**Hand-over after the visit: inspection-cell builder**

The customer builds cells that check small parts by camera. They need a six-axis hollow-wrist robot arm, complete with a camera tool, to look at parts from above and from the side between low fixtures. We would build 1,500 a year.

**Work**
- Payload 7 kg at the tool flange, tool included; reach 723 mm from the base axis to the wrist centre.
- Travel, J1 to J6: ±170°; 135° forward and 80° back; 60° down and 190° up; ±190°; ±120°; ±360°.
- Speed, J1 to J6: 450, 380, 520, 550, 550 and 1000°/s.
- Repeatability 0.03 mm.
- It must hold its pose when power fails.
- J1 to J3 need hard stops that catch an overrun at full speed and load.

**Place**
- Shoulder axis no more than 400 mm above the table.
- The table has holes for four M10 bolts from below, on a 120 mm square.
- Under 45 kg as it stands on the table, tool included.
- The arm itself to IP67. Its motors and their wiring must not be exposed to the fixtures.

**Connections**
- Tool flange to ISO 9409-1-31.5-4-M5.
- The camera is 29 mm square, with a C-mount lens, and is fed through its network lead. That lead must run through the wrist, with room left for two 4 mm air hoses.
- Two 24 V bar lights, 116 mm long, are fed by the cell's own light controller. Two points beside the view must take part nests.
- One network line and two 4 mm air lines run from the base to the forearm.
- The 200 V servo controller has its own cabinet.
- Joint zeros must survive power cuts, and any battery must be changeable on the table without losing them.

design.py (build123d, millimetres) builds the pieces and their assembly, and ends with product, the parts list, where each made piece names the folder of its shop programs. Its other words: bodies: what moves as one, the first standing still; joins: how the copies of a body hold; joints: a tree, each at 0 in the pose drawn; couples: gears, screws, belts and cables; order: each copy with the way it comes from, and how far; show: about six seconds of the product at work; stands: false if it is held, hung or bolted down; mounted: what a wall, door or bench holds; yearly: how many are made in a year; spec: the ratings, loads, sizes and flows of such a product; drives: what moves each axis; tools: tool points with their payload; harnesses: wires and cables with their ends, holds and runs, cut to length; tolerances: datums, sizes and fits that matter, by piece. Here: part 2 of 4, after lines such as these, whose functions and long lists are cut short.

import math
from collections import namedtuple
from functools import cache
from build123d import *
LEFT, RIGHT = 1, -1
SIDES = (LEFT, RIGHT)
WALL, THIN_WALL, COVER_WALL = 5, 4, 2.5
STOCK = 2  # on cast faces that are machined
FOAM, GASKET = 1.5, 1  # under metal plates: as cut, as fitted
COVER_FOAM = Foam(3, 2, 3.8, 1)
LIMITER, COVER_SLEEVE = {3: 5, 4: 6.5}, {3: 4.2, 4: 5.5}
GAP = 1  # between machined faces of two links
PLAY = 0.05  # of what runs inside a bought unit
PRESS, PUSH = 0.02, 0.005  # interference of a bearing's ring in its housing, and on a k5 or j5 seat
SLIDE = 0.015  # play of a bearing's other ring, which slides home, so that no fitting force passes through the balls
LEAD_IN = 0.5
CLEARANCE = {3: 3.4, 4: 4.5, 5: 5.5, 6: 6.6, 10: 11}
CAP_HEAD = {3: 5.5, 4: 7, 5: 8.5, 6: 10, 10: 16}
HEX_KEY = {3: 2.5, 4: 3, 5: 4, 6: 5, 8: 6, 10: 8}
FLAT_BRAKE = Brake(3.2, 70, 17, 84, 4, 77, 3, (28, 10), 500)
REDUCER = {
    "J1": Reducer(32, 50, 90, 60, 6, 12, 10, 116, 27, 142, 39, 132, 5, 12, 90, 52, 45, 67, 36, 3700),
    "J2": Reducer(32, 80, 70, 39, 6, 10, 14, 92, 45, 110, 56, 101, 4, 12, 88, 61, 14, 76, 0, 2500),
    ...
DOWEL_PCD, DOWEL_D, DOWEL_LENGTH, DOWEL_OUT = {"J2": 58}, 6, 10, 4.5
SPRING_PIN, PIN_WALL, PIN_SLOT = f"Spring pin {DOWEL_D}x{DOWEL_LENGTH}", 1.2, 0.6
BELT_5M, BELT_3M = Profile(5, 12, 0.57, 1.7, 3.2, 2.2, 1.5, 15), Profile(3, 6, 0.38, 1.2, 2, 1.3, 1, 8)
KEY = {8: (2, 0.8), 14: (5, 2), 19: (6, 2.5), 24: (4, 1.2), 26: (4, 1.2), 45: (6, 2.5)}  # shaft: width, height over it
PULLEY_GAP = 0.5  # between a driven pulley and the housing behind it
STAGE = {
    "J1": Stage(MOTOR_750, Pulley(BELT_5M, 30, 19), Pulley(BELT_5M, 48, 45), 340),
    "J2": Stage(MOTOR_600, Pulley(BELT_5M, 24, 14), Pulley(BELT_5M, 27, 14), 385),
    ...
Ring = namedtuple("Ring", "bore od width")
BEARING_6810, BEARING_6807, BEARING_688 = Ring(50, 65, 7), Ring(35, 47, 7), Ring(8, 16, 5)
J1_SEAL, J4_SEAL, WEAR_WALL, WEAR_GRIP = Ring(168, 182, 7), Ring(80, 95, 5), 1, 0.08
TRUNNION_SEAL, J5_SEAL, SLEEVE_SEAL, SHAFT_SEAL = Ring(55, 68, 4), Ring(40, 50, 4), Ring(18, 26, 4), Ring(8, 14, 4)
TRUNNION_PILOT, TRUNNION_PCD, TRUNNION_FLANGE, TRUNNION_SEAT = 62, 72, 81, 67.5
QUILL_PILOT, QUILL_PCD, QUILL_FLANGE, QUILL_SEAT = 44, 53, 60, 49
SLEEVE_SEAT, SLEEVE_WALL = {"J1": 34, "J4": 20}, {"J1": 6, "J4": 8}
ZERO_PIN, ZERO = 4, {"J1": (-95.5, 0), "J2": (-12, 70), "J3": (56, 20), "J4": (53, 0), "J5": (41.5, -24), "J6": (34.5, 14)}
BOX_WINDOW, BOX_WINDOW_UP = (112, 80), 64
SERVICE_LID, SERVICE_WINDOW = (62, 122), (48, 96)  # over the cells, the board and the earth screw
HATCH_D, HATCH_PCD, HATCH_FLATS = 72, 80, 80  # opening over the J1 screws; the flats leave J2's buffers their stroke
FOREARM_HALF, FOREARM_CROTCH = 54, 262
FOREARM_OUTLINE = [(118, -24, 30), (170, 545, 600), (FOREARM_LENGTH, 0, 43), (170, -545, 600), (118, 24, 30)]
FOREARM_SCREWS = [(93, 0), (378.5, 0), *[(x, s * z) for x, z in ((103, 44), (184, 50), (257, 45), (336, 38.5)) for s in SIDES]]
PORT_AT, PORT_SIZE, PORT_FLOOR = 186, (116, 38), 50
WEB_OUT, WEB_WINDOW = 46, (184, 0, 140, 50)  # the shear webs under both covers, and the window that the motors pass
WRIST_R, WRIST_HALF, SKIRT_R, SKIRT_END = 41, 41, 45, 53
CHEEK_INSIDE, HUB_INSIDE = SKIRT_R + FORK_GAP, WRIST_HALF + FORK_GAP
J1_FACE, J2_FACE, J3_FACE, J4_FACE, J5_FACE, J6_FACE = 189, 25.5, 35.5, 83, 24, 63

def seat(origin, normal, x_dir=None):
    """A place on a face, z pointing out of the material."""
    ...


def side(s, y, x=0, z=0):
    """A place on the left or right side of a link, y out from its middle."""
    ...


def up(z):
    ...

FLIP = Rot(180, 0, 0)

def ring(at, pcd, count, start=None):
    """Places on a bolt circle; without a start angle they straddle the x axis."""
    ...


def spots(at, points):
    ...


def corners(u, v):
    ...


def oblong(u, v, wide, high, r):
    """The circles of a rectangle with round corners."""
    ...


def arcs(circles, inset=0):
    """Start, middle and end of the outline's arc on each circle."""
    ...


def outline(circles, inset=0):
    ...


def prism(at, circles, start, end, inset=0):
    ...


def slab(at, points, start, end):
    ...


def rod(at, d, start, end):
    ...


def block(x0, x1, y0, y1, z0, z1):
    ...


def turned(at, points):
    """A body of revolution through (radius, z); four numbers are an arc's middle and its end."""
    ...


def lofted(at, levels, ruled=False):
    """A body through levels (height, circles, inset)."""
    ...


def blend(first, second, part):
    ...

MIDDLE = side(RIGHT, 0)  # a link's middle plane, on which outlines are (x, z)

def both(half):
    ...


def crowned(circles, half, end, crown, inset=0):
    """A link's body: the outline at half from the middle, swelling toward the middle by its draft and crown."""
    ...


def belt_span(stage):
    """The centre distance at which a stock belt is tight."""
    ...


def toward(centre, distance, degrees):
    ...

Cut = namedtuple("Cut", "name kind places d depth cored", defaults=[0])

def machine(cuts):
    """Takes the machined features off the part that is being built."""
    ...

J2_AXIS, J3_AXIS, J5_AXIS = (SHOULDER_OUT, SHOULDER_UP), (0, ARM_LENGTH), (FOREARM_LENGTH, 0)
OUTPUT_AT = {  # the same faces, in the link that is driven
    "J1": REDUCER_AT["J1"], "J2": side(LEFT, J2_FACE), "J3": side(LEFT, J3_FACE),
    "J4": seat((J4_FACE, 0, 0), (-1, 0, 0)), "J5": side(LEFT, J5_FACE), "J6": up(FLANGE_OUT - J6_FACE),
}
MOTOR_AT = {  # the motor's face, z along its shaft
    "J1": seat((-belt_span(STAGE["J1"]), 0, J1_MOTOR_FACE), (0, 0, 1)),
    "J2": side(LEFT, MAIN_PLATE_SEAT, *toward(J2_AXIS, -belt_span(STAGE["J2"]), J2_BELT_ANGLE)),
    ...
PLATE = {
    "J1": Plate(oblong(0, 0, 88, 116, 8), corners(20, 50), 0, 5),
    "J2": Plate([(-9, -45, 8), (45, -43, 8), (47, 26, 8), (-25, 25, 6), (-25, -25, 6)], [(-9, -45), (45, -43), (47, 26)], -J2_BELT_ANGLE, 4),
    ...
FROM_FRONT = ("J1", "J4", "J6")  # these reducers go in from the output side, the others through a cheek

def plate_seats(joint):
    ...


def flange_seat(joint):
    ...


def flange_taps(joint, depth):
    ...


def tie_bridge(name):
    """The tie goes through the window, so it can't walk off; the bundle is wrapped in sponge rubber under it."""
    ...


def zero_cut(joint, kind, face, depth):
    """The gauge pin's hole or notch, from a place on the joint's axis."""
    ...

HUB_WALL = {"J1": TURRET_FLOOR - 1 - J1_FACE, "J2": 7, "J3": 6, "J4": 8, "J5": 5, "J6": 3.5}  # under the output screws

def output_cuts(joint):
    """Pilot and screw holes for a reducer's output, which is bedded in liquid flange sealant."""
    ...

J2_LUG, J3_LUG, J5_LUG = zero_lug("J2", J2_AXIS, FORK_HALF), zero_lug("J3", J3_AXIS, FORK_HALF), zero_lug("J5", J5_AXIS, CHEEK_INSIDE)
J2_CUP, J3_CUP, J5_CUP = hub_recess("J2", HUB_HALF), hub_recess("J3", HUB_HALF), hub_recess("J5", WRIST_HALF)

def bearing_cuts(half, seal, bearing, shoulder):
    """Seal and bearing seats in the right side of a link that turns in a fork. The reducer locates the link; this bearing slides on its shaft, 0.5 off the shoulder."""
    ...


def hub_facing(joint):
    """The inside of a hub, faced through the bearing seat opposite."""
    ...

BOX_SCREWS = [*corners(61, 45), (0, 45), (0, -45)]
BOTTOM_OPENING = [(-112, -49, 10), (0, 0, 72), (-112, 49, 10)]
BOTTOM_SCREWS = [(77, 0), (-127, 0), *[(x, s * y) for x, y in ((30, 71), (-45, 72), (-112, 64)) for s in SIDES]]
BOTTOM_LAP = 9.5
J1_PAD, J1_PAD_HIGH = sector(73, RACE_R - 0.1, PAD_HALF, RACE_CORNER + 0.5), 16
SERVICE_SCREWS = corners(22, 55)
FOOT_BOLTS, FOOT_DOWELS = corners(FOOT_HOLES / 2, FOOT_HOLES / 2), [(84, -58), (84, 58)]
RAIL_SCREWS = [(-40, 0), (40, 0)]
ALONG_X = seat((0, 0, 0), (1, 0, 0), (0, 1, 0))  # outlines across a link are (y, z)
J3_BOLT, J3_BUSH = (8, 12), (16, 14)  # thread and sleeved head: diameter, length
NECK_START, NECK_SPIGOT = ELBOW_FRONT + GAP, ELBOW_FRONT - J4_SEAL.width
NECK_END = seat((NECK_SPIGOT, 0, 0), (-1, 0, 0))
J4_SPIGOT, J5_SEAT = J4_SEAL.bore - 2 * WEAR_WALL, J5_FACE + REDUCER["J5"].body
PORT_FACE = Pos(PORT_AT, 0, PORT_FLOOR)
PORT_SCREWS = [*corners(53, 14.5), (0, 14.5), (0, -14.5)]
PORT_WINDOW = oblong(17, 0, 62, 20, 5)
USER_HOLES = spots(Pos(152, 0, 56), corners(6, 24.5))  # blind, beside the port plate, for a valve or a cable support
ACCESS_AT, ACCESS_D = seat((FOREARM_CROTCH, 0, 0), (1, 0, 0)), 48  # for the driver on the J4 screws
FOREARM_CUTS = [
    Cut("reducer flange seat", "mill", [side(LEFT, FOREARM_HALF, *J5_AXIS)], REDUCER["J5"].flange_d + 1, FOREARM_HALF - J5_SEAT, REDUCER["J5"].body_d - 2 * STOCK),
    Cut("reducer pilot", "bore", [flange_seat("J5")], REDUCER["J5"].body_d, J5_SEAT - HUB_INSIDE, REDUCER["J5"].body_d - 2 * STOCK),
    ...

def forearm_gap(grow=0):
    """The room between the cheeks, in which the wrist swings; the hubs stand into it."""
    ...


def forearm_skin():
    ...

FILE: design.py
@cache
def forearm_room():
    inside = J4_FACE + HUB_WALL["J4"]
    with BuildPart() as room:
        add(crowned(FOREARM_OUTLINE, FOREARM_HALF, FOREARM_HALF + STOCK + 1, 1.5, THIN_WALL))
        add(rod(ALONG_X, 94, inside, 125))
        add([forearm_gap(THIN_WALL), block(60, inside, -70, 70, -70, 70)], mode=Mode.SUBTRACT)
        web = block(60, FOREARM_CROTCH + 14, WEB_OUT - THIN_WALL, WEB_OUT, -70, 70) - prism(MIDDLE, oblong(*WEB_WINDOW, 10), -60, 60)
        add([*both(web), tie_bridge("forearm"), rod(side(LEFT, 0, *J5_AXIS), 2 * WRIST_R + 2, CHEEK_INSIDE, J5_SEAT + 1)], mode=Mode.SUBTRACT)
        add([rod(side(s, FOREARM_HALF, *p), 10, -10, 10) for s in SIDES for p in FOREARM_SCREWS], mode=Mode.SUBTRACT)
        for joint in ("J5", "J6"):
            add([prism(MOTOR_AT[joint], oblong(0, s * 45, 26, 40, 4), -9, -1) for s in SIDES], mode=Mode.SUBTRACT)
            add([rod(at, 8, -2, STOCK) for at in plate_seats(joint)], mode=Mode.SUBTRACT)
        add(prism(PORT_FACE, oblong(0, 0, *PORT_SIZE, 6), -WALL, 15, -THIN_WALL), mode=Mode.SUBTRACT)
        add([rod(at, 8, -9, 0) for at in spots(PORT_FACE, PORT_SCREWS)] + [rod(at, 9, -11, 0) for at in USER_HOLES], mode=Mode.SUBTRACT)
        add([prism(PORT_FACE, PORT_WINDOW, -8, 12), rod(ACCESS_AT, ACCESS_D, -8, 1), rod(ALONG_X, 16, NECK_SPIGOT - STOCK - 1, 100)])
        add([rod(side(s, 0, *J5_AXIS), d - 2 * STOCK, HUB_INSIDE - 1, FOREARM_HALF) for s, d in ((LEFT, REDUCER["J5"].body_d), (RIGHT, QUILL_PILOT))])
        add([rod(NECK_END, REDUCER["J4"].body_d - 1, -4, STOCK + 1), prism(PORT_FACE, oblong(0, 0, *PORT_SIZE, 6), STOCK, 12, 1)])
    return room.part


def make_forearm():
    with BuildPart() as forearm:
        add([forearm_skin(), J5_LUG])
        add(forearm_gap(), mode=Mode.SUBTRACT)
        add(forearm_room(), mode=Mode.SUBTRACT)
        add(block(NECK_SPIGOT, 400, -FOREARM_HALF, FOREARM_HALF, -70, 70), mode=Mode.INTERSECT)
        track = J4_SPIGOT / 2
        add(turned(ALONG_X, [(track - LEAD_IN, NECK_SPIGOT), (60, NECK_SPIGOT), (60, NECK_START), (track, NECK_START), (track, NECK_SPIGOT + LEAD_IN)]), mode=Mode.SUBTRACT)
        add(prism(PORT_FACE, oblong(0, 0, *PORT_SIZE, 6), 0, 15, -0.5), mode=Mode.SUBTRACT)
        machine(FOREARM_CUTS)
    return forearm.part


# ================================================================ wrist housing
WRIST_MOUTH, WRIST_TOP = seat((SKIRT_END, 0, 0), (1, 0, 0)), seat((2 - WRIST_R, 0, 0), (-1, 0, 0))
CAP_SEAT = (30, 6)  # diameter, depth
GREASE_PORT = seat((0, -6, -WRIST_R - 1), (0, 0, -1))  # for the bevel gears
WRIST_CUTS = [
    Cut("reducer relief", "mill", [side(LEFT, WRIST_HALF)], REDUCER["J5"].body_d + 2, WRIST_HALF - J5_FACE - 2),
    *output_cuts("J5"),
    *bearing_cuts(WRIST_HALF, J5_SEAL, BEARING_6807, 5),
    hub_facing("J5"),
    Cut("reducer well", "mill", [WRIST_MOUTH], REDUCER["J6"].flange_d + 1, SKIRT_END - flange_seat("J6").position.X, REDUCER["J6"].boss_d - 2 * STOCK),
    Cut("reducer pilot", "bore", [flange_seat("J6")], REDUCER["J6"].boss_d, 16, 48),
    Cut("room for the bevel wheel", "mill", [flange_seat("J6") * up(-16)], 40, 22),
    flange_taps("J6", 6),
    Cut("top spot face", "mill", [WRIST_TOP * up(3)], 34, 3, 20),
    Cut("cap seat", "bore", [WRIST_TOP], *CAP_SEAT, 20),
    Cut("sleeve seal seat", "bore", [WRIST_TOP * up(-CAP_SEAT[1])], SLEEVE_SEAL.od, SLEEVE_SEAL.width, 20),
    zero_cut("J5", "mill", side(LEFT, SKIRT_R), 16),
    Cut("grease port", "tap", [GREASE_PORT], 5, 8.5),
]


@cache
def wrist_skin():
    r, half = WRIST_R, WRIST_HALF
    with BuildPart() as skin:
        add(turned(MIDDLE * Rot(0, 0, 180), [(0, -half), (r - 5, -half), (r - 2, 1 - half, r - 0.8, 4 - half), (r + 0.6, 0), (r - 0.8, half - 4), (r - 2, half - 1, r - 5, half), (0, half)]))
        add(turned(ALONG_X * Rot(0, 0, 45), [(0, 0), (39, 0), (40.5, 40), (41.6, 43.2, SKIRT_R - 1, 45.5), (SKIRT_R, 47.5), (SKIRT_R, SKIRT_END + STOCK), (0, SKIRT_END + STOCK)]))
        fillet(skin.edges(Select.NEW), 3)
    return skin.part


@cache
def wrist_room():
    inside = J5_FACE - HUB_WALL["J5"] - 1
    with BuildPart() as room:
        add([rod(MIDDLE, 2 * (WRIST_R - WALL), -25, 25), rod(ALONG_X, 48, 0, SKIRT_END)])
        add(block(-27, SKIRT_END, -40, inside, -40, 40), mode=Mode.INTERSECT)
        add([rod(ALONG_X, 52, 34, SKIRT_END), rod(ALONG_X, 22, -WRIST_R - 2, -20), rod(flange_seat("J6"), REDUCER["J6"].flange_d - 3, STOCK, 12)])
        add(rod(side(RIGHT, WRIST_HALF), BEARING_6807.od - 4 - 2 * STOCK, -20, 1))
    return room.part


def make_wrist_housing():
    with BuildPart() as wrist:
        add(wrist_skin())
        add(J5_CUP, mode=Mode.SUBTRACT)
        add(wrist_room(), mode=Mode.SUBTRACT)
        add(rod(WRIST_MOUTH, 100, 0, 5), mode=Mode.SUBTRACT)
        machine(WRIST_CUTS)
    return wrist.part


# ================================================================ covers and gaskets
COVER_FLOOR = 3  # under the screw heads
RIB_TIP, RIB_ROOT = 1.2, 1.9


def dome(cover, wall=0):
    """A cover's outside, or with a wall the room under it: it rises steeply from the rim and flattens toward the ridge."""
    levels = []
    for degrees in (0, 3, 9, 18, 30, 43, 56, 68, 78, 85, 89):
        rise, run = (f(math.radians(degrees)) ** (2 / cover.full) for f in (math.sin, math.cos))
        part = 0.97 * (1 - run) + 0.03 * rise
        levels.append(((cover.high - wall) * rise, blend(cover.rim, cover.ridge, part), wall * (1 - part)))
    body = lofted(Pos(), levels)
    if cover.scoop:
        body -= lofted(Pos(), [(cover.floor - wall, cover.scoop, -0.4 * wall), (cover.floor - wall + 12, cover.scoop, -0.4 * wall - 12)], ruled=True)
    if cover.facet:
        body -= block(-60, 60, -200, 200, -wall, 20).moved(cover.facet)
    return body


def cover_rib(cover):
    at, length, deep = cover.rib
    sections = [[at * Pos(u, v, z) for u, v in corners(wide / 2, long / 2)] for z, wide, long in ((-deep, RIB_TIP, length - 40), (cover.high, RIB_ROOT, length))]
    return Solid.make_loft([Wire.make_polygon([p.position for p in section]) for section in sections], ruled=True)


def cover_room(cover):
    """The inside, with the screw bosses and the rib standing in it."""
    r = CAP_HEAD[cover.screw] / 2 + 2.2
    room = dome(cover, COVER_WALL) - [turned(at, [(0, -1), (r, -1), (r + 0.8, 44), (0, 44)]) for at in spots(Pos(), cover.screws)]
    return room - cover_rib(cover) if cover.rib else room


def cover_wells(cover):
    hole, r = (COVER_SLEEVE[cover.screw] - 4 * PRESS) / 2, CAP_HEAD[cover.screw] / 2 + 0.25
    return [turned(at, [(0, 0), (hole, 0), (hole, COVER_FLOOR), (r, COVER_FLOOR), (r + 0.7, 44), (0, 44)]) for at in spots(Pos(), cover.screws)]


def make_cover(cover, s=RIGHT):
    with BuildPart() as shell:
        add(dome(cover))
        add(cover_room(cover), mode=Mode.SUBTRACT)
        add(cover_wells(cover), mode=Mode.SUBTRACT)
        if cover.rib:
            add(cover_rib(cover).split(Plane.XY, Keep.BOTTOM))
        if s == LEFT:
            mirror(about=Plane.XZ, mode=Mode.REPLACE)
    return shell.part


def sheet(circles, thickness, inset=0, holes=(), windows=(), cuts=()):
    """A flat piece: holes are (diameter, points), windows are outlines."""
    with BuildPart() as flat:
        with BuildSketch():
            add(Face(outline(circles, inset)))
            for d, points in holes:
                with Locations(*points):
                    Circle(d / 2, mode=Mode.SUBTRACT)
            for window in windows:
                add(Face(outline(window)), mode=Mode.SUBTRACT)
        extrude(amount=thickness)
        machine(cuts)
    return flat.part


def make_cover_gasket(cover):
    with BuildPart() as gasket:
        with BuildSketch():
            add(Face(outline(cover.rim)))
            add(Face(outline(cover.rim, cover.foam.wide + 0.2)), mode=Mode.SUBTRACT)
            with Locations(*cover.screws):
                Circle(COVER_SLEEVE[cover.screw] / 2 + cover.foam.cut)
                Circle(COVER_SLEEVE[cover.screw] / 2, mode=Mode.SUBTRACT)
            add(Face(outline(cover.rim, 0.2)), mode=Mode.INTERSECT)
        extrude(amount=cover.foam.cut)
    return gasket.part


# ================================================================ plates
PANEL, SERVICE_THICK, LID = 4, 2, 1.5  # sheet thicknesses
BEHIND = PANEL + 5  # where sockets and fittings end, under a panel's face
MOUNT_HIGH, MOUNT_SIZE = 12, 186
MOUNT_CUTS = [
    Cut("foot bolts", "tap", spots(up(MOUNT_HIGH), FOOT_BOLTS), 10, MOUNT_HIGH + 3.5),
    Cut("table bolts, from below", "tap", spots(up(MOUNT_HIGH), corners(60, 60)), 10, MOUNT_HIGH + 3.5),
    Cut("dowel holes", "ream", spots(up(MOUNT_HIGH), FOOT_DOWELS), 6, MOUNT_HIGH + 1),
]
PANEL_OUTLINE = oblong(0, 0, 134, 102, 6)
MAIN_SOCKET_AT, MAIN_SOCKET_SCREWS = Pos(32, 0, PANEL), corners(16, 35)
BASE_USER_AT, BASE_AIR_AT = Pos(-45, -4, PANEL) * Rot(0, 0, 90), spots(up(PANEL), [(-50, -32), (-38, -32)])
USER_SCREWS, USER_O_RING = [(-12, 0), (12, 0)], 14
BOARD_SIZE, BOARD_THICK, BOARD_HOLES, BOARD_POST = (38, 72), 1.6, corners(15, 32), 8
BOARD_AT = Pos(-12, 0, 0) * FLIP
CELL_BRACKET_AT, CELL_BRACKET_SCREWS = Pos(-37, 26, 0) * Rot(0, 180, 0), [(10, -7), (10, 7)]
CELL_BRACKET = (15, 24, 59)  # foot, width, leg
CELL_D, CELL_LENGTH, CELL_START = 14.5, 25, (7, 34)
PANEL_CUTS = [
    Cut("main socket screws", "tap", spots(MAIN_SOCKET_AT, MAIN_SOCKET_SCREWS), 4, PANEL + 2),
    Cut("air fittings", "tap", BASE_AIR_AT, 5, PANEL + 2),
    Cut("small screws", "tap", [Pos(at.position.X, at.position.Y, PANEL) for at in
                                spots(BASE_USER_AT, USER_SCREWS) + spots(BOARD_AT, BOARD_HOLES) + spots(CELL_BRACKET_AT, CELL_BRACKET_SCREWS)], 3, PANEL + 2),
]
PORT_USER_AT, PORT_AIR_AT = Pos(4, 0, PANEL), spots(up(PANEL), [(28, 0), (41, 0)])
PORT_CUTS = [
    Cut("air fittings", "tap", PORT_AIR_AT, 5, PANEL + 2),
    Cut("socket screws", "tap", spots(PORT_USER_AT, USER_SCREWS), 3, PANEL + 2),
    Cut("screw holes", "drill", spots(up(PANEL), PORT_SCREWS), CLEARANCE[3], PANEL),
]
TIE_BRACKET, TIE_BRACKET_REACH = 2, 70


def xy(at):
    return (at.position.X, at.position.Y)


def make_mounting_plate():
    return sheet(oblong(0, 0, MOUNT_SIZE, MOUNT_SIZE, 8), MOUNT_HIGH, cuts=MOUNT_CUTS)


def make_connector_plate():
    return sheet(PANEL_OUTLINE, PANEL, holes=[(CLEARANCE[4], BOX_SCREWS), (13, [xy(BASE_USER_AT)])], windows=[oblong(*xy(MAIN_SOCKET_AT), 35, 52, 3)], cuts=PANEL_CUTS)


def make_connector_gasket():
    return sheet(PANEL_OUTLINE, FOAM, holes=[(LIMITER[4], BOX_SCREWS)], windows=[oblong(0, 0, *BOX_WINDOW, 8)])


def make_bottom_plate():
    return sheet(BOTTOM_OPENING, LID, -BOTTOM_LAP, [(CLEARANCE[4], BOTTOM_SCREWS)])


def make_bottom_gasket():
    return sheet(BOTTOM_OPENING, FOAM, -BOTTOM_LAP, [(LIMITER[4], BOTTOM_SCREWS)], [BOTTOM_OPENING])


def make_service_lid():
    return sheet(oblong(0, 0, *SERVICE_LID, 6), SERVICE_THICK, holes=[(CLEARANCE[4], SERVICE_SCREWS)])


def make_service_gasket():
    return sheet(oblong(0, 0, *SERVICE_LID, 6), FOAM, holes=[(LIMITER[4], SERVICE_SCREWS)], windows=[oblong(0, 0, *SERVICE_WINDOW, 8)])


def make_hatch(thickness=LID, holes=CLEARANCE[3], opening=0):
    with BuildPart() as hatch:
        with BuildSketch():
            Circle(HATCH_PCD / 2 + 3.7)
            Rectangle(HATCH_FLATS, 2 * HATCH_PCD, mode=Mode.INTERSECT)
            with PolarLocations(HATCH_PCD / 2, 4, 45):
                Circle(holes / 2, mode=Mode.SUBTRACT)
            if opening:
                Circle(opening / 2, mode=Mode.SUBTRACT)
        extrude(amount=thickness)
    return hatch.part


def make_port_plate():
    return sheet(oblong(0, 0, *PORT_SIZE, 6), PANEL, holes=[(13, [xy(PORT_USER_AT)])], cuts=PORT_CUTS)


def make_port_gasket():
    return sheet(oblong(0, 0, *PORT_SIZE, 6), FOAM, holes=[(LIMITER[3], PORT_SCREWS)], windows=[PORT_WINDOW])


def make_stop_pad():
    return sheet(J1_PAD, J1_PAD_HIGH)


def motor_plate_cuts(joint):
    motor = STAGE[joint].motor
    brake = [] if motor.brake else [Cut("brake screws", "tap", ring(up(motor.plate), FLAT_BRAKE.pcd, FLAT_BRAKE.screws, 0), 3, motor.plate + 2)]
    return [Cut("motor screws", "tap", ring(up(motor.plate), motor.pcd, motor.screws, 45), motor.screw, motor.plate + 2), *brake]


def make_motor_plate(joint):
    """Slides 1 mm each way under its screws, to tension the belt."""
    motor, plate = STAGE[joint].motor, PLATE[joint]
    with BuildPart() as flat:
        with BuildSketch():
            add(Face(outline(plate.rim)))
            Circle(motor.pilot / 2 + 0.15, mode=Mode.SUBTRACT)
            with Locations(*plate.slots):
                SlotCenterToCenter(2, CLEARANCE[plate.screw], rotation=plate.way, mode=Mode.SUBTRACT)
        extrude(amount=motor.plate)
        machine(motor_plate_cuts(joint))
    return flat.part


def make_tie_bracket():
    """Lies under two trunnion screws; the harness is tied to the waist of its tongue."""
    eyes = [xy(at) for at in ring(Pos(), TRUNNION_PCD, 6, 0)[4:]]
    rim = [(*eyes[0], 6), (-17, -TIE_BRACKET_REACH + 6, -13), (0, -TIE_BRACKET_REACH - 8, 7), (17, -TIE_BRACKET_REACH + 6, -13), (*eyes[1], 6)]
    return sheet(rim, TIE_BRACKET, holes=[(CLEARANCE[4], eyes)])


def make_cell_bracket():
    foot, width, leg = CELL_BRACKET
    with BuildPart() as bracket:
        with BuildSketch(Plane.XZ) as section:
            Polygon((0, 0), (foot, 0), (foot, LID), (LID, LID), (LID, leg), (0, leg), align=None)
            fillet(section.vertices().sort_by_distance((LID, LID, 0))[0], LID)
            fillet(section.vertices().sort_by_distance((0, 0, 0))[0], 2 * LID)
        extrude(amount=width / 2, both=True)
        with Locations(*CELL_BRACKET_SCREWS):
            Hole(CLEARANCE[3] / 2)
    return bracket.part


def make_battery_board():
    return sheet(oblong(0, 0, *BOARD_SIZE, 2), BOARD_THICK, holes=[(3.2, BOARD_HOLES)])


# Outside and inside as steps (diameter, z where it ends), from z = start upward; a groove in the outside as (diameter, z from, z to);
# flare is the radius at the bore's upper mouth, and recess a groove in the bore.
Round = namedtuple("Round", "start outside inside groove flare recess", defaults=[None, 0, None])
SLIP, TIGHT, BARB = 0.03, 0.1, 0.6  # off a pilot that slides in; on an acetal sleeve that is pressed in, and on its barb
O_RING, O_GROOVE = 1.5, (1.2, 2)  # cord; groove depth and width: squeezed 20%, filled 74%
O_RING_BACK = 3  # from the shoulder that a pilot stops on


def pilot_groove(d):
    return (d - 2 * O_GROOVE[0], -O_RING_BACK - O_GROOVE[1] / 2, -O_RING_BACK + O_GROOVE[1] / 2)


def sleeve(joint, length, flange, bore):
    """Guards the harness in a reducer's bore. It is pressed into the hub, and its barb springs out behind the wall."""
    seat_d, neck = SLEEVE_SEAT[joint], -SLEEVE_WALL[joint] - 0.3
    return Round(-length, [(seat_d + BARB - 2 * LEAD_IN, neck - 2), (seat_d + BARB, 0), (flange, 3)], [(bore, 3)], (seat_d + TIGHT, neck, 0), 2.5)


def flange_holes(thick, pcd, screw):
    """Six screws hold the flange; two of them jack it out again."""
    return [Cut("screw holes", "drill", ring(up(thick), pcd, 6, 0), CLEARANCE[screw], thick), Cut("jacking holes", "tap", ring(up(thick), pcd, 2, 30), screw, thick + 1.5)]


TRUNNION = Round(-25.5, [(BEARING_6810.bore - SLIDE, -18), (TRUNNION_SEAL.bore, -10.5), (TRUNNION_PILOT - SLIP, 0), (TRUNNION_FLANGE, 4)], [(42, 4)],
                 pilot_groove(TRUNNION_PILOT), 6)
TRUNNION_CUTS = flange_holes(4, TRUNNION_PCD, 4)
# A wave spring behind the snap ring presses the cross shaft's two bearings against each other and against the quill's shoulder, so the shaft has no end play.
# It gives 60 N, and 38 N with the narrowest rings; at the motor's peak torque the spiral teeth pull the other way with 27 N.
# Each bevel gear has a shim that sets it to the mounting distance marked on it at lapping. Both are gauged with the wrist housing bolted into the fork:
# the pinion's from the quill's seat to a mandrel in the J6 pilot, the wheel's from the J6 reducer's seat to a mandrel in the quill's pilot.
QUILL_BEARINGS, QUILL_NOSE, SNAP_RING = (-17, 2.5), 12, Ring(13.2, 16.6, 1)
SHIM, WHEEL_SHIM = Ring(8.1, 10.5, 0.5), Ring(19.2, 23.8, 0.5)
WAVE_SPRING, WAVE_FREE, WAVE_STRIP, WAVES = Ring(12.6, 15.8, 1.3), 2.1, 0.3, 3.5  # its width is the fitted height; waves in each turn
SNAP_RING_AT = QUILL_BEARINGS[0] - WAVE_SPRING.width
QUILL = Round(-21.5, [(BEARING_6807.bore - SLIDE, -12.5), (J5_SEAL.bore, -6.5), (QUILL_PILOT - SLIP, 0), (QUILL_FLANGE, 3), (24, QUILL_NOSE)],
              [(BEARING_688.od + SLIDE, QUILL_BEARINGS[1] + BEARING_688.width), (SHAFT_SEAL.od, QUILL_NOSE)],
              pilot_groove(QUILL_PILOT), 0, (SNAP_RING.od, SNAP_RING_AT - SNAP_RING.width, SNAP_RING_AT + PLAY))
QUILL_CUTS = flange_holes(3, QUILL_PCD, 3)
CROSS_SHAFT_END = QUILL_NOSE + PULLEY_GAP + BELT_3M.length
CROSS_SHAFT = Round(-33.5, [(BEARING_688.bore + PUSH, QUILL_BEARINGS[0] + BEARING_688.width), (10, QUILL_BEARINGS[1]), (BEARING_688.bore + PUSH, CROSS_SHAFT_END)], [])
CROSS_SHAFT_CUTS = [Cut("end screw", "tap", [up(CROSS_SHAFT.start) * FLIP], 3, 7.5)]
SHAFT_KEYS, SHAFT_KEY_LENGTH = (-27, 16), 7  # their middles
J1_SLEEVE, J4_SLEEVE = sleeve("J1", 77, 42, 29), sleeve("J4", 108, 26, 16.5)  # J4's reaches far back, and keeps the harness on the axis
# J6's sleeve is pressed by its collar into the back of the tool flange, down to the seat's floor.
# It slides into the reducer's output, where an O-ring keeps the grease in
J6_SEAT, J6_GRIP, J6_RELIEF, J6_BORE = (23, 4), 0.05, 0.2, 15  # seat's diameter and depth; interference; from collar to reducer; clear bore
J6_O_RING, J6_GROOVE = (17, 1), (0.8, 1.5)  # bore and cord; groove depth and width
J6_SLEEVE = Round(-J6_SEAT[1], [(J6_SEAT[0] + J6_GRIP, -J6_RELIEF), (REDUCER["J6"].bore - 2 * PLAY, 9), (SLEEVE_SEAL.bore, 95.5)], [(J6_BORE, 95.5)],
                  (REDUCER["J6"].bore - 2 * J6_GROOVE[0], O_RING_BACK - J6_GROOVE[1] / 2, O_RING_BACK + J6_GROOVE[1] / 2))
# The cap is an acetal bell mouth. It leads the tool's lines into the sleeve, whose bore stays clear down to the flange.
CAP_HIGH = 3
WRIST_CAP = Round(0.2 - CAP_SEAT[1], [(CAP_SEAT[0] + TIGHT, 0), (33, CAP_HIGH)], [(J6_BORE, CAP_HIGH)], flare=8)
WRIST_RING = Round(0, [(REDUCER["J6"].flange_d, 0.6), (90, 10.5)], [(REDUCER["J6"].body_d + 0.2, 10.5)])  # bears on the reducer's flange alone
WRIST_RING_SCREWS = ring(up(4), REDUCER["J6"].pcd, REDUCER["J6"].screws, 0)
WRIST_RING_CUTS = [Cut("counterbores", "mill", [at * up(6.5) for at in WRIST_RING_SCREWS], 6, 6.5), Cut("screw holes", "drill", WRIST_RING_SCREWS, CLEARANCE[3], 4),
                   Cut("J6 zero pin", "ream", spots(up(10.5), [ZERO["J6"]]), ZERO_PIN, 5)]
# Tool face to ISO 9409-1-31.5-4-M5: 40 h8 spigot, 20 H7 centre, four M5 and a 5 H7 dowel hole on 31.5.
ISO_SPIGOT, ISO_CENTRE, ISO_PCD, ISO_DOWEL = 40, 20, 31.5, 5
TOOL_FLANGE = Round(0, [(ISO_SPIGOT - SLIP, 3), (74, 9), (64, 12)], [(ISO_CENTRE, 10 - J6_SEAT[1]), (J6_SEAT[0], 10), (REDUCER["J6"].out_d, 12)])
TOOL_FLANGE_SCREWS = ring(OUTPUT_AT["J6"] * FLIP * up(HUB_WALL["J6"]), REDUCER["J6"].out_pcd, REDUCER["J6"].out_screws)
TOOL_FLANGE_CUTS = [
    Cut("counterbores", "mill", [at * up(3.5) for at in TOOL_FLANGE_SCREWS], 6, 3.5),
    Cut("screw holes", "drill", TOOL_FLANGE_SCREWS, CLEARANCE[3], HUB_WALL["J6"]),
    Cut("tool screws", "tap", ring(FLIP, ISO_PCD, 4), 5, 12),
    Cut("dowel hole", "ream", [FLIP * Pos(ISO_PCD / 2, 0, 0)], ISO_DOWEL, 6),
    Cut("J6 zero pin", "mill", spots(up(3) * FLIP, [ZERO["J6"]]), ZERO_PIN, 6),
]


def stepped(start, steps, way, flare=0):
    """The profile (radius, z) of turned steps, with a lead-in on each corner that stands out; way is 1 outside, -1 in a bore."""
    points, ends = [], [start, *[z for _, z in steps]]
    for k, (d, z) in enumerate(steps):
        edge = LEAD_IN if z - ends[k] > 1.5 else 0.3
        rises = [way * (d - steps[n][0]) / 2 if 0 <= n < len(steps) else edge for n in (k - 1, k + 1)]
        before, after = (rise if rise < edge + 0.1 else edge for rise in rises)
        after = flare if flare and k == len(steps) - 1 else after
        points += [(d / 2 - way * before, ends[k]), (d / 2, ends[k] + before)] if before > 0 else [(d / 2, ends[k])]
        points += [(d / 2, z - after), (d / 2 - way * after, z)] if after > 0 else [(d / 2, z)]
    return list(dict.fromkeys((round(r, 3), round(z, 3)) for r, z in points))


def make_round(shape, cuts=()):
    end = shape.outside[-1][1]
    bore = stepped(shape.start, shape.inside, -1) or [(0, shape.start), (0, end)]
    if shape.flare:
        bore[-2:] = [(bore[-2][0], end)]
    with BuildPart() as piece:
        with BuildSketch(Plane.XZ) as section:
            Polygon(*stepped(shape.start, shape.outside, 1), *bore[::-1], align=None)
            if shape.flare:
                fillet(section.vertices().sort_by_distance((*bore[-1], 0))[0], shape.flare)
        revolve(axis=Axis.Z)
        if shape.groove:
            floor, low, high = shape.groove
            add(turned(Pos(), [(floor / 2, low), (floor, low), (floor, high), (floor / 2, high)]), mode=Mode.SUBTRACT)
        if shape.recess:
            add(rod(Pos(), *shape.recess), mode=Mode.SUBTRACT)
        machine(cuts)
    return piece.part


def key_seat(z):
    """The floor of a keyway in the cross shaft."""
    wide, high = KEY[BEARING_688.bore]
    return seat((BEARING_688.bore / 2 + high - wide, 0, z), (1, 0, 0))


def make_shaft_key():
    wide = KEY[BEARING_688.bore][0]
    with BuildPart() as key:
        with BuildSketch():
            SlotOverall(SHAFT_KEY_LENGTH, wide)
        extrude(amount=wide)
    return key.part


def make_cross_shaft():
    blank, key = make_round(CROSS_SHAFT, CROSS_SHAFT_CUTS), make_shaft_key()
    with BuildPart() as shaft:
        add(blank)
        add([key_seat(z) * key for z in SHAFT_KEYS], mode=Mode.SUBTRACT)
    return shaft.part

def make_tube(od, bore, length):
    with BuildPart() as tube:
        with BuildSketch():
            Circle(od / 2)
            Circle(bore / 2, mode=Mode.SUBTRACT)
        extrude(amount=length)
    return tube.part


def tip_radius(pulley):
    return round(pulley.teeth * pulley.profile.pitch / math.tau - pulley.profile.line, 2)


def pulley_blank(pulley):
    """One rim each: the two pulleys of a belt have theirs on opposite sides and their teeth in line, which leaves it 1 to 1.5 mm of side play."""
    p, d = pulley.profile, 2 * tip_radius(pulley)
    return Round(0, [(round(d + 3 * p.back), p.rim), (d, p.length)], [(pulley.bore, p.length)])


def set_screw_size(pulley):
    return (4, 6) if pulley.profile == BELT_5M else (3, 4) if pulley.bore < 20 else (3, 2.5)


def set_screw_cut(pulley):
    p, r = pulley.profile, tip_radius(pulley)
    return Cut("set screw", "tap", [seat((r, 0, (p.rim + p.length) / 2), (1, 0, 0))], set_screw_size(pulley)[0], r - pulley.bore / 2 + 2)


def keyway(bore, start, end):
    wide, high = KEY[bore]
    return block(0, bore / 2 + high + 0.3, -wide / 2, wide / 2, start, end)


def make_pulley(pulley):
    p, r = pulley.profile, tip_radius(pulley)
    with BuildPart() as wheel:
        add(make_round(pulley_blank(pulley), [set_screw_cut(pulley)]))
        with BuildSketch(Plane.XY.offset(p.rim)):
            with PolarLocations(r - p.depth + p.groove, pulley.teeth):
                SlotOverall(2 * p.groove, p.groove)
        extrude(amount=p.length, mode=Mode.SUBTRACT)
        add(keyway(pulley.bore, 0, p.length), mode=Mode.SUBTRACT)
    return wheel.part


# ================================================================ tool: z up from the flange face, the camera on the -y side
TOOL_PLATE = Round(-7, [(76, 2)], [(22, 0), (ISO_SPIGOT, 2)])
UPRIGHT, UPRIGHT_X, UPRIGHT_SCREWS = (12, 20, 198), 31, (-33, -143)  # screws down from its top
CAMERA_PLATE, CAMERA_PLATE_TOP, CAMERA_PLATE_Y = (50, 8, 186), -32, 5
CAMERA_PLATE_ROUND, CAMERA_SCREW_SUNK = 3, 4  # the camera's lead passes the top edge, and twists along the back
CAMERA, CAMERA_TOP, CAMERA_SCREWS = (29, 29, 42), -50, [(-10, -8), (10, -8), (0, -34)]
CROSS_BAR, CROSS_BAR_Z, CROSS_BAR_SCREWS = (74, 20, 12), -211, (-15, 15)
FINGER, FINGER_BACK = (8, 173, 14), 29
LIGHT, LIGHT_BACK, LIGHT_CAP, LIGHT_SCREWS = (21, 116, 20), 2, 4, (-12, -104)
TIP, TIP_SCREWS = (21, 36, 14), (-6, -20)
TIP_BACK, LIGHT_X = LIGHT_BACK - LIGHT[1], (CROSS_BAR[0] + LIGHT[0]) / 2 + FINGER[0]
FRAME_SCREWS = [(s * UPRIGHT_X, y) for s in SIDES for y in (-5, 5)]
TOOL_PLATE_CUTS = [
    Cut("counterbores", "mill", spots(up(2), FRAME_SCREWS), 8, 4.5),
    Cut("upright screws", "drill", spots(up(-2.5), FRAME_SCREWS), CLEARANCE[4], 4.5),
    Cut("flange screws", "drill", ring(Pos(), ISO_PCD, 4), CLEARANCE[5], 7),
    Cut("dowel hole", "ream", [Pos(ISO_PCD / 2, 0, 0)], ISO_DOWEL, 8),
]
UPRIGHT_CUTS = [
    Cut("top screws", "tap", spots(Pos(), [(0, -5), (0, 5)]), 4, 9),
    Cut("side screws", "drill", [seat((UPRIGHT[0] / 2, CAMERA_PLATE_Y, z), (1, 0, 0)) for z in UPRIGHT_SCREWS], CLEARANCE[4], UPRIGHT[0]),
]
CAMERA_PLATE_CUTS = [
    Cut("counterbores", "mill", [side(LEFT, CAMERA_PLATE[1] / 2, x, CAMERA_TOP + z) for x, z in CAMERA_SCREWS], 6, CAMERA_SCREW_SUNK),
    Cut("camera screws", "drill", [side(LEFT, CAMERA_PLATE[1] / 2, x, CAMERA_TOP + z) for x, z in CAMERA_SCREWS], CLEARANCE[3], CAMERA_PLATE[1]),
    Cut("cross bar screws", "drill", [side(LEFT, CAMERA_PLATE[1] / 2, x, CROSS_BAR_Z) for x in CROSS_BAR_SCREWS], CLEARANCE[4], CAMERA_PLATE[1]),
    *[Cut("upright screws", "tap", [seat((s * CAMERA_PLATE[0] / 2, 0, TOOL_PLATE.start + z), (s, 0, 0)) for z in UPRIGHT_SCREWS], 4, 10) for s in SIDES],
]
CROSS_BAR_CUTS = [
    Cut("camera plate screws", "tap", [side(RIGHT, CROSS_BAR[1] / 2, x) for x in CROSS_BAR_SCREWS], 4, 10),
    *[Cut("finger screws", "tap", [seat((s * CROSS_BAR[0] / 2, y, 0), (s, 0, 0)) for y in (-5, 5)], 4, 9) for s in SIDES],
]
CROSS_BAR_Y = CAMERA_PLATE_Y + (CAMERA_PLATE[1] + CROSS_BAR[1]) / 2
FINGER_SCREWS = [LIGHT_BACK + y for y in LIGHT_SCREWS] + [TIP_BACK + y for y in TIP_SCREWS]
FINGER_CUTS = [
    Cut("cross bar screws", "drill", spots(up(FINGER[0]), [(CROSS_BAR_Y + y, 0) for y in (-5, 5)]), CLEARANCE[4], FINGER[0]),
    Cut("light and tip screws", "drill", spots(up(FINGER[0]), [(y, 0) for y in FINGER_SCREWS]), CLEARANCE[3], FINGER[0]),
]
TIP_OUTLINE = [(-8.5, -2, 2), (-8.5, -28, 2), (-3, -34, 2), (3, -34, 2), (8.5, -28, 2), (8.5, -2, 2)]
TIP_CUTS = [
    Cut("pad holes", "drill", spots(up(TIP[2] / 2), [(-5, -13), (5, -13), (0, -28)]), CLEARANCE[4], TIP[2]),  # they take nests for the part in work
    Cut("finger screws", "tap", [seat((TIP[0] / 2, y, 0), (1, 0, 0)) for y in TIP_SCREWS], 3, TIP[0] + 1.5),
]


def make_bar(size, top, cuts, rounded=0):
    with BuildPart() as bar:
        with BuildSketch(Plane.XY.offset(top)):
            Rectangle(*size[:2])
        extrude(amount=-size[2])
        if rounded:
            fillet(bar.edges().filter_by(Axis.X).group_by(Axis.Z)[-1], rounded)
        machine(cuts)
    return bar.part


def make_finger():
    """Drawn flat: x runs along the finger."""
    return sheet(oblong(FINGER_BACK + 2 - FINGER[1] / 2, 0, *FINGER[1:], 2), FINGER[0], cuts=FINGER_CUTS)


def make_finger_tip():
    with BuildPart() as tip:
        with BuildSketch():
            add(Face(outline(TIP_OUTLINE)))
        extrude(amount=TIP[2] / 2, both=True)
        machine(TIP_CUTS)
    return tip.part


# ================================================================ bought: motors (z along the shaft, from the mounting face)
def flange_thickness(motor):
    return motor.screw + 2


def drive_shaft(d, start, end):
    """Gives the shaft that is being built its key."""
    wide, high = KEY[d]
    add(block(d / 2 - 1, d / 2 + high, -wide / 2, wide / 2, start, end))


def motor_case(motor, top, length):
    """A length of the square case, its corners relieved for the screws."""
    half, reach = motor.square / 2, motor.pcd / math.sqrt(8) - CAP_HEAD[motor.screw] / 2 - 0.4
    reliefs = [prism(Pos(), oblong(u, v, 30, 30, 4), top - length, top) for u, v in corners(reach + 15, reach + 15)]
    return block(-half, half, -half, half, top - length, top) - reliefs


def motor_socket(motor, which):
    """The mouth of the power or the encoder socket; both open toward the shaft end."""
    back = motor.stator + motor.brake
    return Pos(motor.square / 2 + 5, 5.5, 11 - back) if which == "power" else Pos(motor.square / 2 + 4, -7, -back - 4)


def socket_shell(at, plug):
    wide, high = plug
    add(block(-high / 2 - 6, high / 2 + 1.5, -wide / 2 - 1.5, wide / 2 + 1.5, -10, 0).moved(at))
    add(block(-high / 2, high / 2, -wide / 2, wide / 2, -7, 0).moved(at), mode=Mode.SUBTRACT)


def make_stator(motor):
    thick = flange_thickness(motor)
    with BuildPart() as stator:
        with BuildSketch():
            RectangleRounded(motor.square, motor.square, 3)
            with PolarLocations(motor.pcd / 2, motor.screws, 45):
                Circle(CLEARANCE[motor.screw] / 2, mode=Mode.SUBTRACT)
        extrude(amount=-thick)
        add([motor_case(motor, -thick, motor.stator - thick), rod(Pos(), motor.pilot, 0, 2.5)])
        if not motor.brake:
            socket_shell(motor_socket(motor, "power"), (7.3, 7.3))
        add([rod(Pos(), motor.square * 0.55 + 1, 6 - motor.stator, -9), rod(Pos(), motor.shaft + 2 * PLAY, -motor.stator, 3)], mode=Mode.SUBTRACT)
    return stator.part


def make_rotor(motor):
    """Shaft, magnets, brake disc and code disc."""
    brake, encoder = -motor.stator - motor.brake / 2, -motor.stator - motor.brake - 8
    with BuildPart() as rotor:
        add([rod(Pos(), motor.shaft, encoder, motor.shaft_out), rod(Pos(), motor.square * 0.55, 9 - motor.stator, -12),
             rod(Pos(), motor.shaft + 5, 6 + PLAY - motor.stator, -9 - PLAY), rod(Pos(), motor.square * 0.6, encoder, encoder + 1)])
        if motor.brake:
            add(rod(Pos(), motor.square * 0.7, brake, brake + 3))
        drive_shaft(motor.shaft, motor.shaft_out - (15 if motor.brake else 28), motor.shaft_out)
    return rotor.part


def make_brake(motor):
    middle = -motor.stator - motor.brake / 2
    with BuildPart() as brake:
        add(motor_case(motor, -motor.stator, motor.brake))
        socket_shell(motor_socket(motor, "power"), (10.3, 7.3))
        add([rod(Pos(), motor.square * 0.7 + 1, middle - 0.3, middle + 3.3), rod(Pos(), motor.shaft + 2, -200, 0)], mode=Mode.SUBTRACT)
    return brake.part


FLAT_BRAKE_SOCKET = seat((-FLAT_BRAKE.d / 2 - 9, 0, 10), (-1, 0, 0))


def flat_brake_disc(grow=0):
    """The hub, and the friction disc that floats on its spline."""
    b, (d, length) = FLAT_BRAKE, FLAT_BRAKE.hub
    return [rod(Pos(), d + 2 * grow, b.length - length, b.length), rod(Pos(), b.d - 10 + 2 * grow, b.length - 5 - grow, b.length - 2.5 + grow)]


def make_flat_brake():
    b = FLAT_BRAKE
    with BuildPart() as brake:
        with BuildSketch():
            Circle(b.flange_d / 2)
            with PolarLocations(b.pcd / 2, b.screws):
                Circle(CLEARANCE[3] / 2, mode=Mode.SUBTRACT)
        extrude(amount=b.flange)
        add(rod(Pos(), b.d, 0, b.length))
        socket_shell(FLAT_BRAKE_SOCKET, (4.3, 7.3))
        add([rod(Pos(), b.hub[0] + 2, 0, b.length), *flat_brake_disc(0.3)], mode=Mode.SUBTRACT)
    return brake.part


def make_flat_brake_disc(motor):
    with BuildPart() as disc:
        add(flat_brake_disc())
        add([rod(Pos(), motor.shaft + 2 * SLIDE, 0, FLAT_BRAKE.length), keyway(motor.shaft, 0, FLAT_BRAKE.length)], mode=Mode.SUBTRACT)
    return disc.part


def make_encoder(motor):
    top = -motor.stator - motor.brake
    with BuildPart() as encoder:
        add(motor_case(motor, top, motor.encoder))
        socket_shell(motor_socket(motor, "encoder"), (9.2, 4.6))
        add(rod(Pos(), motor.square * 0.75, top - 12, top), mode=Mode.SUBTRACT)
    return encoder.part


# ================================================================ bought: strain wave units (z from the output face toward the input)
def cup_radius(g):
    return round(g.size * 1.25)


def o_ring_seat(joint):
    """The pilot's diameter, and where its O-ring lies."""
    g = REDUCER[joint]
    return (g.boss_d, g.flange + O_RING_BACK) if joint in FROM_FRONT else (g.body_d, g.body - O_RING_BACK)


def o_ring_groove(joint):
    (d, z), (deep, wide) = o_ring_seat(joint), O_GROOVE
    return turned(Pos(), [(d / 2 - deep, z - wide / 2), (d / 2, z - wide / 2), (d / 2, z + wide / 2), (d / 2 - deep, z + wide / 2)])


def raceway(g, grow):
    r, middle = g.out_d / 2 + grow, (3 + g.ring) / 2
    return [(r, middle - 1.8), (r + 1.8, middle), (r, middle + 1.8)]


def make_output_bearing(joint):
    """The outer ring of the crossed roller bearing."""
    g = REDUCER[joint]
    r, room = g.out_d / 2 + PLAY, cup_radius(g) + 1
    with BuildPart() as bearing:
        add(turned(Pos(), [(r, 3), *raceway(g, PLAY), (r, g.ring + 0.5), (room, g.ring + 0.5), (room, g.body),
                           (g.body_d / 2, g.body), (g.body_d / 2, 3 + LEAD_IN), (g.body_d / 2 - LEAD_IN, 3)]))
        add(o_ring_groove(joint), mode=Mode.SUBTRACT)
    return bearing.part


def make_circular_spline(joint):
    g = REDUCER[joint]
    r, shaft = cup_radius(g) + 0.2, g.shaft_d / 2 + PLAY
    with BuildPart() as spline:
        add(turned(Pos(), [(r, g.body), (g.flange_d / 2, g.body), (g.flange_d / 2, g.flange), (g.boss_d / 2, g.flange), (g.boss_d / 2, g.boss - LEAD_IN),
                           (g.boss_d / 2 - LEAD_IN, g.boss), (shaft, g.boss), (shaft, g.boss - 3), (r, g.boss - 3)]))
        add([o_ring_groove(joint), rod(Pos(), g.shaft_d + 4 + 2 * PLAY, g.boss - 2 - PLAY, g.boss - 1 + PLAY)], mode=Mode.SUBTRACT)
        with PolarLocations(g.pcd / 2, g.screws):
            Hole(CLEARANCE[g.screw] / 2)
    return spline.part


def output_threads(g):
    return Cut("output screws", "drill", ring(FLIP, g.out_pcd, g.out_screws), g.out_screw, g.ring - 1.5)


def make_flexspline(joint):
    """The thin cup, with the output flange that is the bearing's inner ring."""
    g = REDUCER[joint]
    r, cup, hub, bore = g.out_d / 2, cup_radius(g), 0.7 * cup_radius(g), g.bore / 2
    with BuildPart() as spline:
        add(turned(Pos(), [(bore, 0), (r - LEAD_IN, 0), (r, LEAD_IN), *raceway(g, 0), (r, g.ring), (hub, g.ring), (hub, g.ring + 1), (cup, g.ring + 1),
                           (cup, g.boss - 3.5), (cup - 0.8, g.boss - 3.5), (cup - 0.8, g.ring + 1.8), (bore, g.ring + 1.8)]))
        machine([output_threads(g)])
        if joint in DOWEL_PCD:
            machine([Cut("dowel holes", "ream", ring(FLIP, DOWEL_PCD[joint], 4, 0), DOWEL_D, DOWEL_LENGTH - DOWEL_OUT)])
        if joint == "J6":
            machine([Cut("bore with a lead-in for the sleeve's O-ring", "bore", [FLIP], g.bore, g.ring)])
    return spline.part


def make_wave_generator(joint):
    g = REDUCER[joint]
    with BuildPart() as cam:
        add([rod(Pos(), 2 * cup_radius(g) - 2, g.boss - 4 - g.size // 3, g.boss - 4), rod(Pos(), g.shaft_d, g.boss - 5, g.shaft), rod(Pos(), g.shaft_d + 4, g.boss - 2, g.boss - 1)])
        drive_shaft(g.shaft_d, g.boss + PULLEY_GAP, g.shaft)
        if g.bore:
            Hole(g.bore / 2)
    return cam.part


# ================================================================ bought: belts, gears, bearings, seals
BEVEL_MODULE, PINION_TEETH, WHEEL_TEETH, BEVEL_FACE, SPIRAL_ANGLE = 1, 30, 36, 5, 35  # lapped spiral teeth, for 9.4 m/s at full speed
END_WASHER = Ring(3.2, 12, 1)
PINION_HUB, WHEEL_HUB = (17, 26.5, 15), (33, 29, 12.8)  # diameter; back and front face, behind the cones' apex
WHEEL_SCREW = Cut("set screw", "drill", [seat((WHEEL_HUB[0] / 2, 0, WHEEL_HUB[1] - 3.5), (1, 0, 0))], 3, 3.2)


def make_belt(joint):
    """The reducer's pulley at the origin, the motor's along +x; the teeth that lie in the pulleys are left off."""
    stage = STAGE[joint]
    p, wheels = stage.driver.profile, [(0, 0, tip_radius(stage.driven)), (belt_span(stage), 0, tip_radius(stage.driver))]
    large, small = arcs(wheels)
    teeth = []
    for a, b in ((Vector(large[2]), Vector(small[0])), (Vector(large[0]), Vector(small[2]))):
        teeth += [a + (b - a).normalized() * p.pitch * k for k in range(4, int((b - a).length / p.pitch) - 2)]
    with BuildPart() as belt:
        with BuildSketch():
            with Locations(*teeth):
                Circle(p.groove / 2 - 0.1)
            add(Face(outline(wheels, -p.back), [outline(wheels)]))
        extrude(amount=p.width / 2, both=True)
    return belt.part


def bevel_blank(teeth, mate, hub, hand):
    """A spiral bevel gear with its cone's apex at the origin."""
    m, cone, slant = BEVEL_MODULE, math.atan2(teeth, mate), BEVEL_MODULE * math.hypot(teeth, mate) / 2
    heel = lambda h: (slant * math.sin(cone) + h * math.cos(cone), slant * math.cos(cone) - h * math.sin(cone))
    flank = [(-1.25 * m, 0.98 * m), (0, 0.71 * m), (1.2 * m, 0.2 * m)]  # height over the pitch cone, half the tooth's thickness
    wall = [(r, math.pi * r / teeth - w, z) for h, w in flank for r, z in [heel(h)]]
    section = [Vector(r, -w, z) for r, w, z in wall] + [Vector(p) for p in wall[::-1]]
    lead = hand * math.degrees(math.tan(math.radians(SPIRAL_ANGLE)) / math.sin(cone))
    toe = 1 - BEVEL_FACE / slant
    gap = Solid.make_loft([Wire.make_polygon([p * part for p in section]).rotate(Axis.Z, lead * math.log(part)) for part in (toe - 0.03, (toe + 1) / 2, 1.03)])
    tip, root = heel(m), heel(-1.6 * m)
    with BuildPart() as gear:
        with BuildSketch(Plane.XZ):
            Polygon((0, hub[2]), (root[0] * toe, hub[2]), (tip[0] * toe, tip[1] * toe), tip, root,
                    (root[0], root[1] + 2), (hub[0] / 2, root[1] + 2), (hub[0] / 2, hub[1]), (0, hub[1]), align=None)
        revolve(axis=Axis.Z)
        with PolarLocations(0, teeth, 180 / teeth):
            add(gap, mode=Mode.SUBTRACT)
    return gear.part


def make_bevel_pinion():
    blank, back = bevel_blank(PINION_TEETH, WHEEL_TEETH, PINION_HUB, LEFT), QUILL_SEAT + QUILL_BEARINGS[0] - SHIM.width
    with BuildPart() as pinion:
        add([blank, rod(Pos(), SHIM.od + 1.5, PINION_HUB[1], back)])
        add([rod(Pos(), BEARING_688.bore + PUSH, 0, back), keyway(BEARING_688.bore, 0, back)], mode=Mode.SUBTRACT)
    return pinion.part


def make_bevel_wheel():
    """Keyed to the reducer's hollow shaft, and seated on the shim at its end."""
    g, blank = REDUCER["J6"], bevel_blank(WHEEL_TEETH, PINION_TEETH, WHEEL_HUB, RIGHT)
    floor = J6_FACE - g.shaft - WHEEL_SHIM.width
    with BuildPart() as wheel:
        add(blank)
        add([rod(Pos(), g.bore, 0, WHEEL_HUB[1]), rod(Pos(), g.shaft_d, floor, WHEEL_HUB[1]), keyway(g.shaft_d, floor, WHEEL_HUB[1])], mode=Mode.SUBTRACT)
        machine([WHEEL_SCREW])
    return wheel.part


def make_ring(bearing, which):
    """One ring of a ball bearing; the balls count with the outer one, and run in the inner one's track."""
    split, middle = bearing.bore / 2 + 0.16 * (bearing.od - bearing.bore), bearing.width / 2
    r, seat_r = (split, bearing.bore / 2) if which == "inner" else (split + 2 * PLAY, bearing.od / 2)
    with BuildPart() as race:
        with BuildSketch(Plane.XZ):
            Polygon((seat_r, 0), (r, 0), (r, middle - 0.7), (r - 0.7, middle), (r, middle + 0.7), (r, bearing.width), (seat_r, bearing.width), align=None)
        revolve(axis=Axis.Z)
    return race.part


def make_lip_seal(seal):
    """Drawn free, its lip toward -z: the lip is 0.6 under the shaft's diameter, the rim 0.3 over the seat's."""
    r, rim, w = seal.bore / 2 - 0.3, seal.od / 2 + 0.15, seal.width
    with BuildPart() as lip:
        with BuildSketch(Plane.XZ):
            Polygon((rim, 0), (rim, w), (r + 1, w), (r, 1.2), (r, 0.8), (r + 1, 0.5), (r + 2, w - 1.2), (rim - 1.2, w - 1.2), (rim - 1.2, 0), align=None)
        revolve(axis=Axis.Z)
    return lip.part


def make_wear_sleeve(seal):
    """The track of a large lip seal, pressed onto a casting's spigot up to the shoulder."""
    length = seal.width + GAP
    with BuildPart() as track:
        with BuildSketch():
            Circle(seal.bore / 2)
            Circle((seal.bore - WEAR_GRIP) / 2 - WEAR_WALL, mode=Mode.SUBTRACT)
        extrude(amount=length)
        chamfer(track.faces().sort_by(Axis.Z)[-1].outer_wire().edges(), LEAD_IN)
    return track.part


def make_washer(size):
    return make_tube(size.od, size.bore, size.width)


def make_snap_ring():
    with BuildPart() as snap:
        with BuildSketch():
            Circle(SNAP_RING.od / 2)
            Circle(SNAP_RING.bore / 2, mode=Mode.SUBTRACT)
            Rectangle(SNAP_RING.od, 4, align=(Align.MIN, Align.CENTER), mode=Mode.SUBTRACT)
        extrude(amount=SNAP_RING.width)
    return snap.part


def make_wave_spring():
    """Two turns of one flat wire, crest to crest, drawn 0.2 higher than they are fitted."""
    bore, od, fitted = WAVE_SPRING
    turn, halves = (fitted + 0.2) / 2, round(2 * WAVES)
    rise, strip = turn - WAVE_STRIP - 0.01, [(bore / 2, 0), (od / 2, 0), (od / 2, WAVE_STRIP), (bore / 2, WAVE_STRIP)]
    levels = [k // halves * turn + k % 2 * rise for k in range(2 * halves)]
    heights = [a + (b - a) * math.sin(math.pi * k / 12) ** 2 for a, b in zip(levels, levels[1:]) for k in range(6)] + levels[-1:]
    sections = [Wire.make_polygon([(r, 0, z + high) for r, z in strip]).rotate(Axis.Z, 30 * k / WAVES) for k, high in enumerate(heights, -6)]
    with BuildPart() as spring:
        add(Solid.make_loft(sections, ruled=True))
    return spring.part


def o_ring_name(pilot):
    """The stock ring next under the groove's floor."""
    return f"O ring {math.floor(2 * (pilot - 2 * O_GROOVE[0])) / 2:g}x{O_RING}"


def make_o_ring(bore, cord=O_RING):
    with BuildPart() as o_ring:
        Torus((bore + cord) / 2, cord / 2)
    return o_ring.part


# ================================================================ bought: fasteners and fittings
def hexagon(across, start, end):
    return slab(Pos(), [toward((0, 0), across / math.sqrt(3), 30 + 60 * k) for k in range(6)], start, end)


def shank(d, length):
    return [(d / 2, 0), (d / 2, 0.12 * d - length), (0.38 * d, -length), (0, -length)]


def make_screw(d, length):
    r = CAP_HEAD[d] / 2
    with BuildPart() as screw:
        add(turned(Pos(), [(0, d), (0.9 * r, d), (r, 0.9 * d), (r, 0), *shank(d, length)]))
        add(hexagon(HEX_KEY[d], 0.45 * d, d), mode=Mode.SUBTRACT)
    return screw.part


def make_button_screw(d, length):
    with BuildPart() as screw:
        add(turned(Pos(), [(0, 0.55 * d), (0.39 * d, 0.55 * d), (0.7 * d, 0.38 * d, 0.95 * d, 0.08 * d), (0.95 * d, 0), *shank(d, length)]))
        add(hexagon(HEX_KEY[d] - 0.5, 0.2 * d, d), mode=Mode.SUBTRACT)
    return screw.part


def make_set_screw(d, length):
    with BuildPart() as screw:
        add(turned(Pos(), [(0, 0), *shank(d, length)]))
        add(hexagon(d / 2, -d / 2, 0), mode=Mode.SUBTRACT)
    return screw.part


def make_dowel(d, length):
    return make_round(Round(0, [(d, length)], []))


def make_spring_pin():
    """As fitted: its holes close it from 6.5 across."""
    with BuildPart() as pin:
        add(make_dowel(DOWEL_D, DOWEL_LENGTH))
        with BuildSketch():
            Circle(DOWEL_D / 2 - PIN_WALL)
            Rectangle(DOWEL_D, PIN_SLOT, align=(Align.MIN, Align.CENTER))
        extrude(amount=DOWEL_LENGTH, mode=Mode.SUBTRACT)
    return pin.part


def make_limiter(d):
    return make_tube(LIMITER[d], d + 0.2, GASKET)


def make_cover_sleeve(d, foam=COVER_FOAM):
    return make_tube(COVER_SLEEVE[d], d + 0.3, foam.fitted + COVER_FLOOR)


def make_post(d, length, stud):
    """A hexagon standoff with a stud below and a thread above."""
    with BuildPart() as post:
        add([hexagon(CAP_HEAD[d], 0, length), turned(Pos(), [(0, 0), *shank(d, stud)])])
        add(rod(Pos(), d, length - 2 * d, length), mode=Mode.SUBTRACT)
    return post.part


# The buffers are met 0.5 to 1.5 degrees past the ends of travel, and 2 degrees or more before the links would meet.
# They hold the drives' peak torque. J2's give 5.5 mm, and J3's two bolts bear 54 kN in shear; a crash at full speed and load ruins them, and they are then changed.
RAIL, RAIL_PAD, RAIL_HIGH = (90, 20, 1), 70, {"J2 rear": 10, "J2 front": 11}  # steel strip, length of the urethane on it, height over all


def make_stop_bolt():
    d, high = J3_BUSH
    with BuildPart() as bolt:
        Cylinder(d / 2, high, align=(Align.CENTER, Align.CENTER, Align.MIN))
        fillet(bolt.edges().sort_by(Axis.Z)[-1], 2)
        add(turned(Pos(), [(0, 0), *shank(*J3_BOLT)]))
        add(hexagon(HEX_KEY[J3_BOLT[0]], high - 5, high), mode=Mode.SUBTRACT)
    return bolt.part


def make_buffer_rail(name):
    with BuildPart() as rail:
        with BuildSketch():
            RectangleRounded(*RAIL[:2], 2)
            with Locations(*RAIL_SCREWS):
                Circle(CLEARANCE[4] / 2, mode=Mode.SUBTRACT)
        extrude(amount=RAIL[2])
        with BuildSketch():
            RectangleRounded(RAIL_PAD, RAIL[1], 2)
        extrude(amount=RAIL_HIGH[name])
        fillet(rail.faces().sort_by(Axis.Z)[-1].edges(), 1)
    return rail.part


def make_access_plug():
    """Its waist is 1 mm over the cored hole, and its bead lies behind the wall."""
    r, w = ACCESS_D / 2, THIN_WALL
    with BuildPart() as plug:
        add(turned(Pos(), [(0, 1.5), (r + 1, 1.5), (r + 2, 0), (r + 0.5, 0), (r + 0.5, -w), (r + 1.2, -w - 0.7), (r - 1, -w - 3),
                           (r - 2.5, -w - 3), (r - 2.5, -0.5), (0, -0.5)]))
    return plug.part


def make_air_fitting():
    with BuildPart() as fitting:
        add([hexagon(9, 0, 4), rod(Pos(), 8.5, 4, 9), rod(Pos(), 5, -PANEL, 0), rod(Pos(), 3.5, -BEHIND, -PANEL)])
        add([rod(Pos(), 4, 2, 9), rod(Pos(), 2, -BEHIND, 2)], mode=Mode.SUBTRACT)
    return fitting.part


USER_SOCKET_HIGH, USER_PLUG_EXIT = 13, seat((16, 0, 7.5), (1, 0, 0))
USER_THREAD = Cut("M12 x 1", "drill", [up(USER_SOCKET_HIGH)], 12, 8)


def make_user_plug():
    with BuildPart() as plug:
        add(make_round(Round(-6, [(USER_THREAD.d, 0), (15, 4), (13, 12)], [])))
        add(rod(USER_PLUG_EXIT, 6.5, -16, 0))
        add(rod(Pos(), 8.2, -6, 0.2), mode=Mode.SUBTRACT)
    return plug.part


def make_user_socket():
    with BuildPart() as socket:
        add(sheet(oblong(0, 0, 31, 20, 5), 3, holes=[(CLEARANCE[3], USER_SCREWS)]))
        add(make_tube(USER_O_RING + 2 * O_GROOVE[1], USER_O_RING, O_GROOVE[0]), mode=Mode.SUBTRACT)
        add([rod(Pos(), 15, 3, USER_SOCKET_HIGH), rod(Pos(), 12, -BEHIND, 0)])
        add(make_tube(USER_THREAD.d, 8, USER_THREAD.depth).moved(up(USER_SOCKET_HIGH - USER_THREAD.depth)), mode=Mode.SUBTRACT)
    return socket.part


def socket_seal_band(wide, high):
    """Runs round the main socket's window, in a groove under its flange."""
    line = oblong(0, 0, 40, 57, 5)
    return prism(Pos(), line, 0, high, -wide / 2) - prism(Pos(), line, 0, high, wide / 2)


def make_socket_seal():
    with BuildPart() as seal:
        add(socket_seal_band(O_RING, O_RING))
    return seal.part
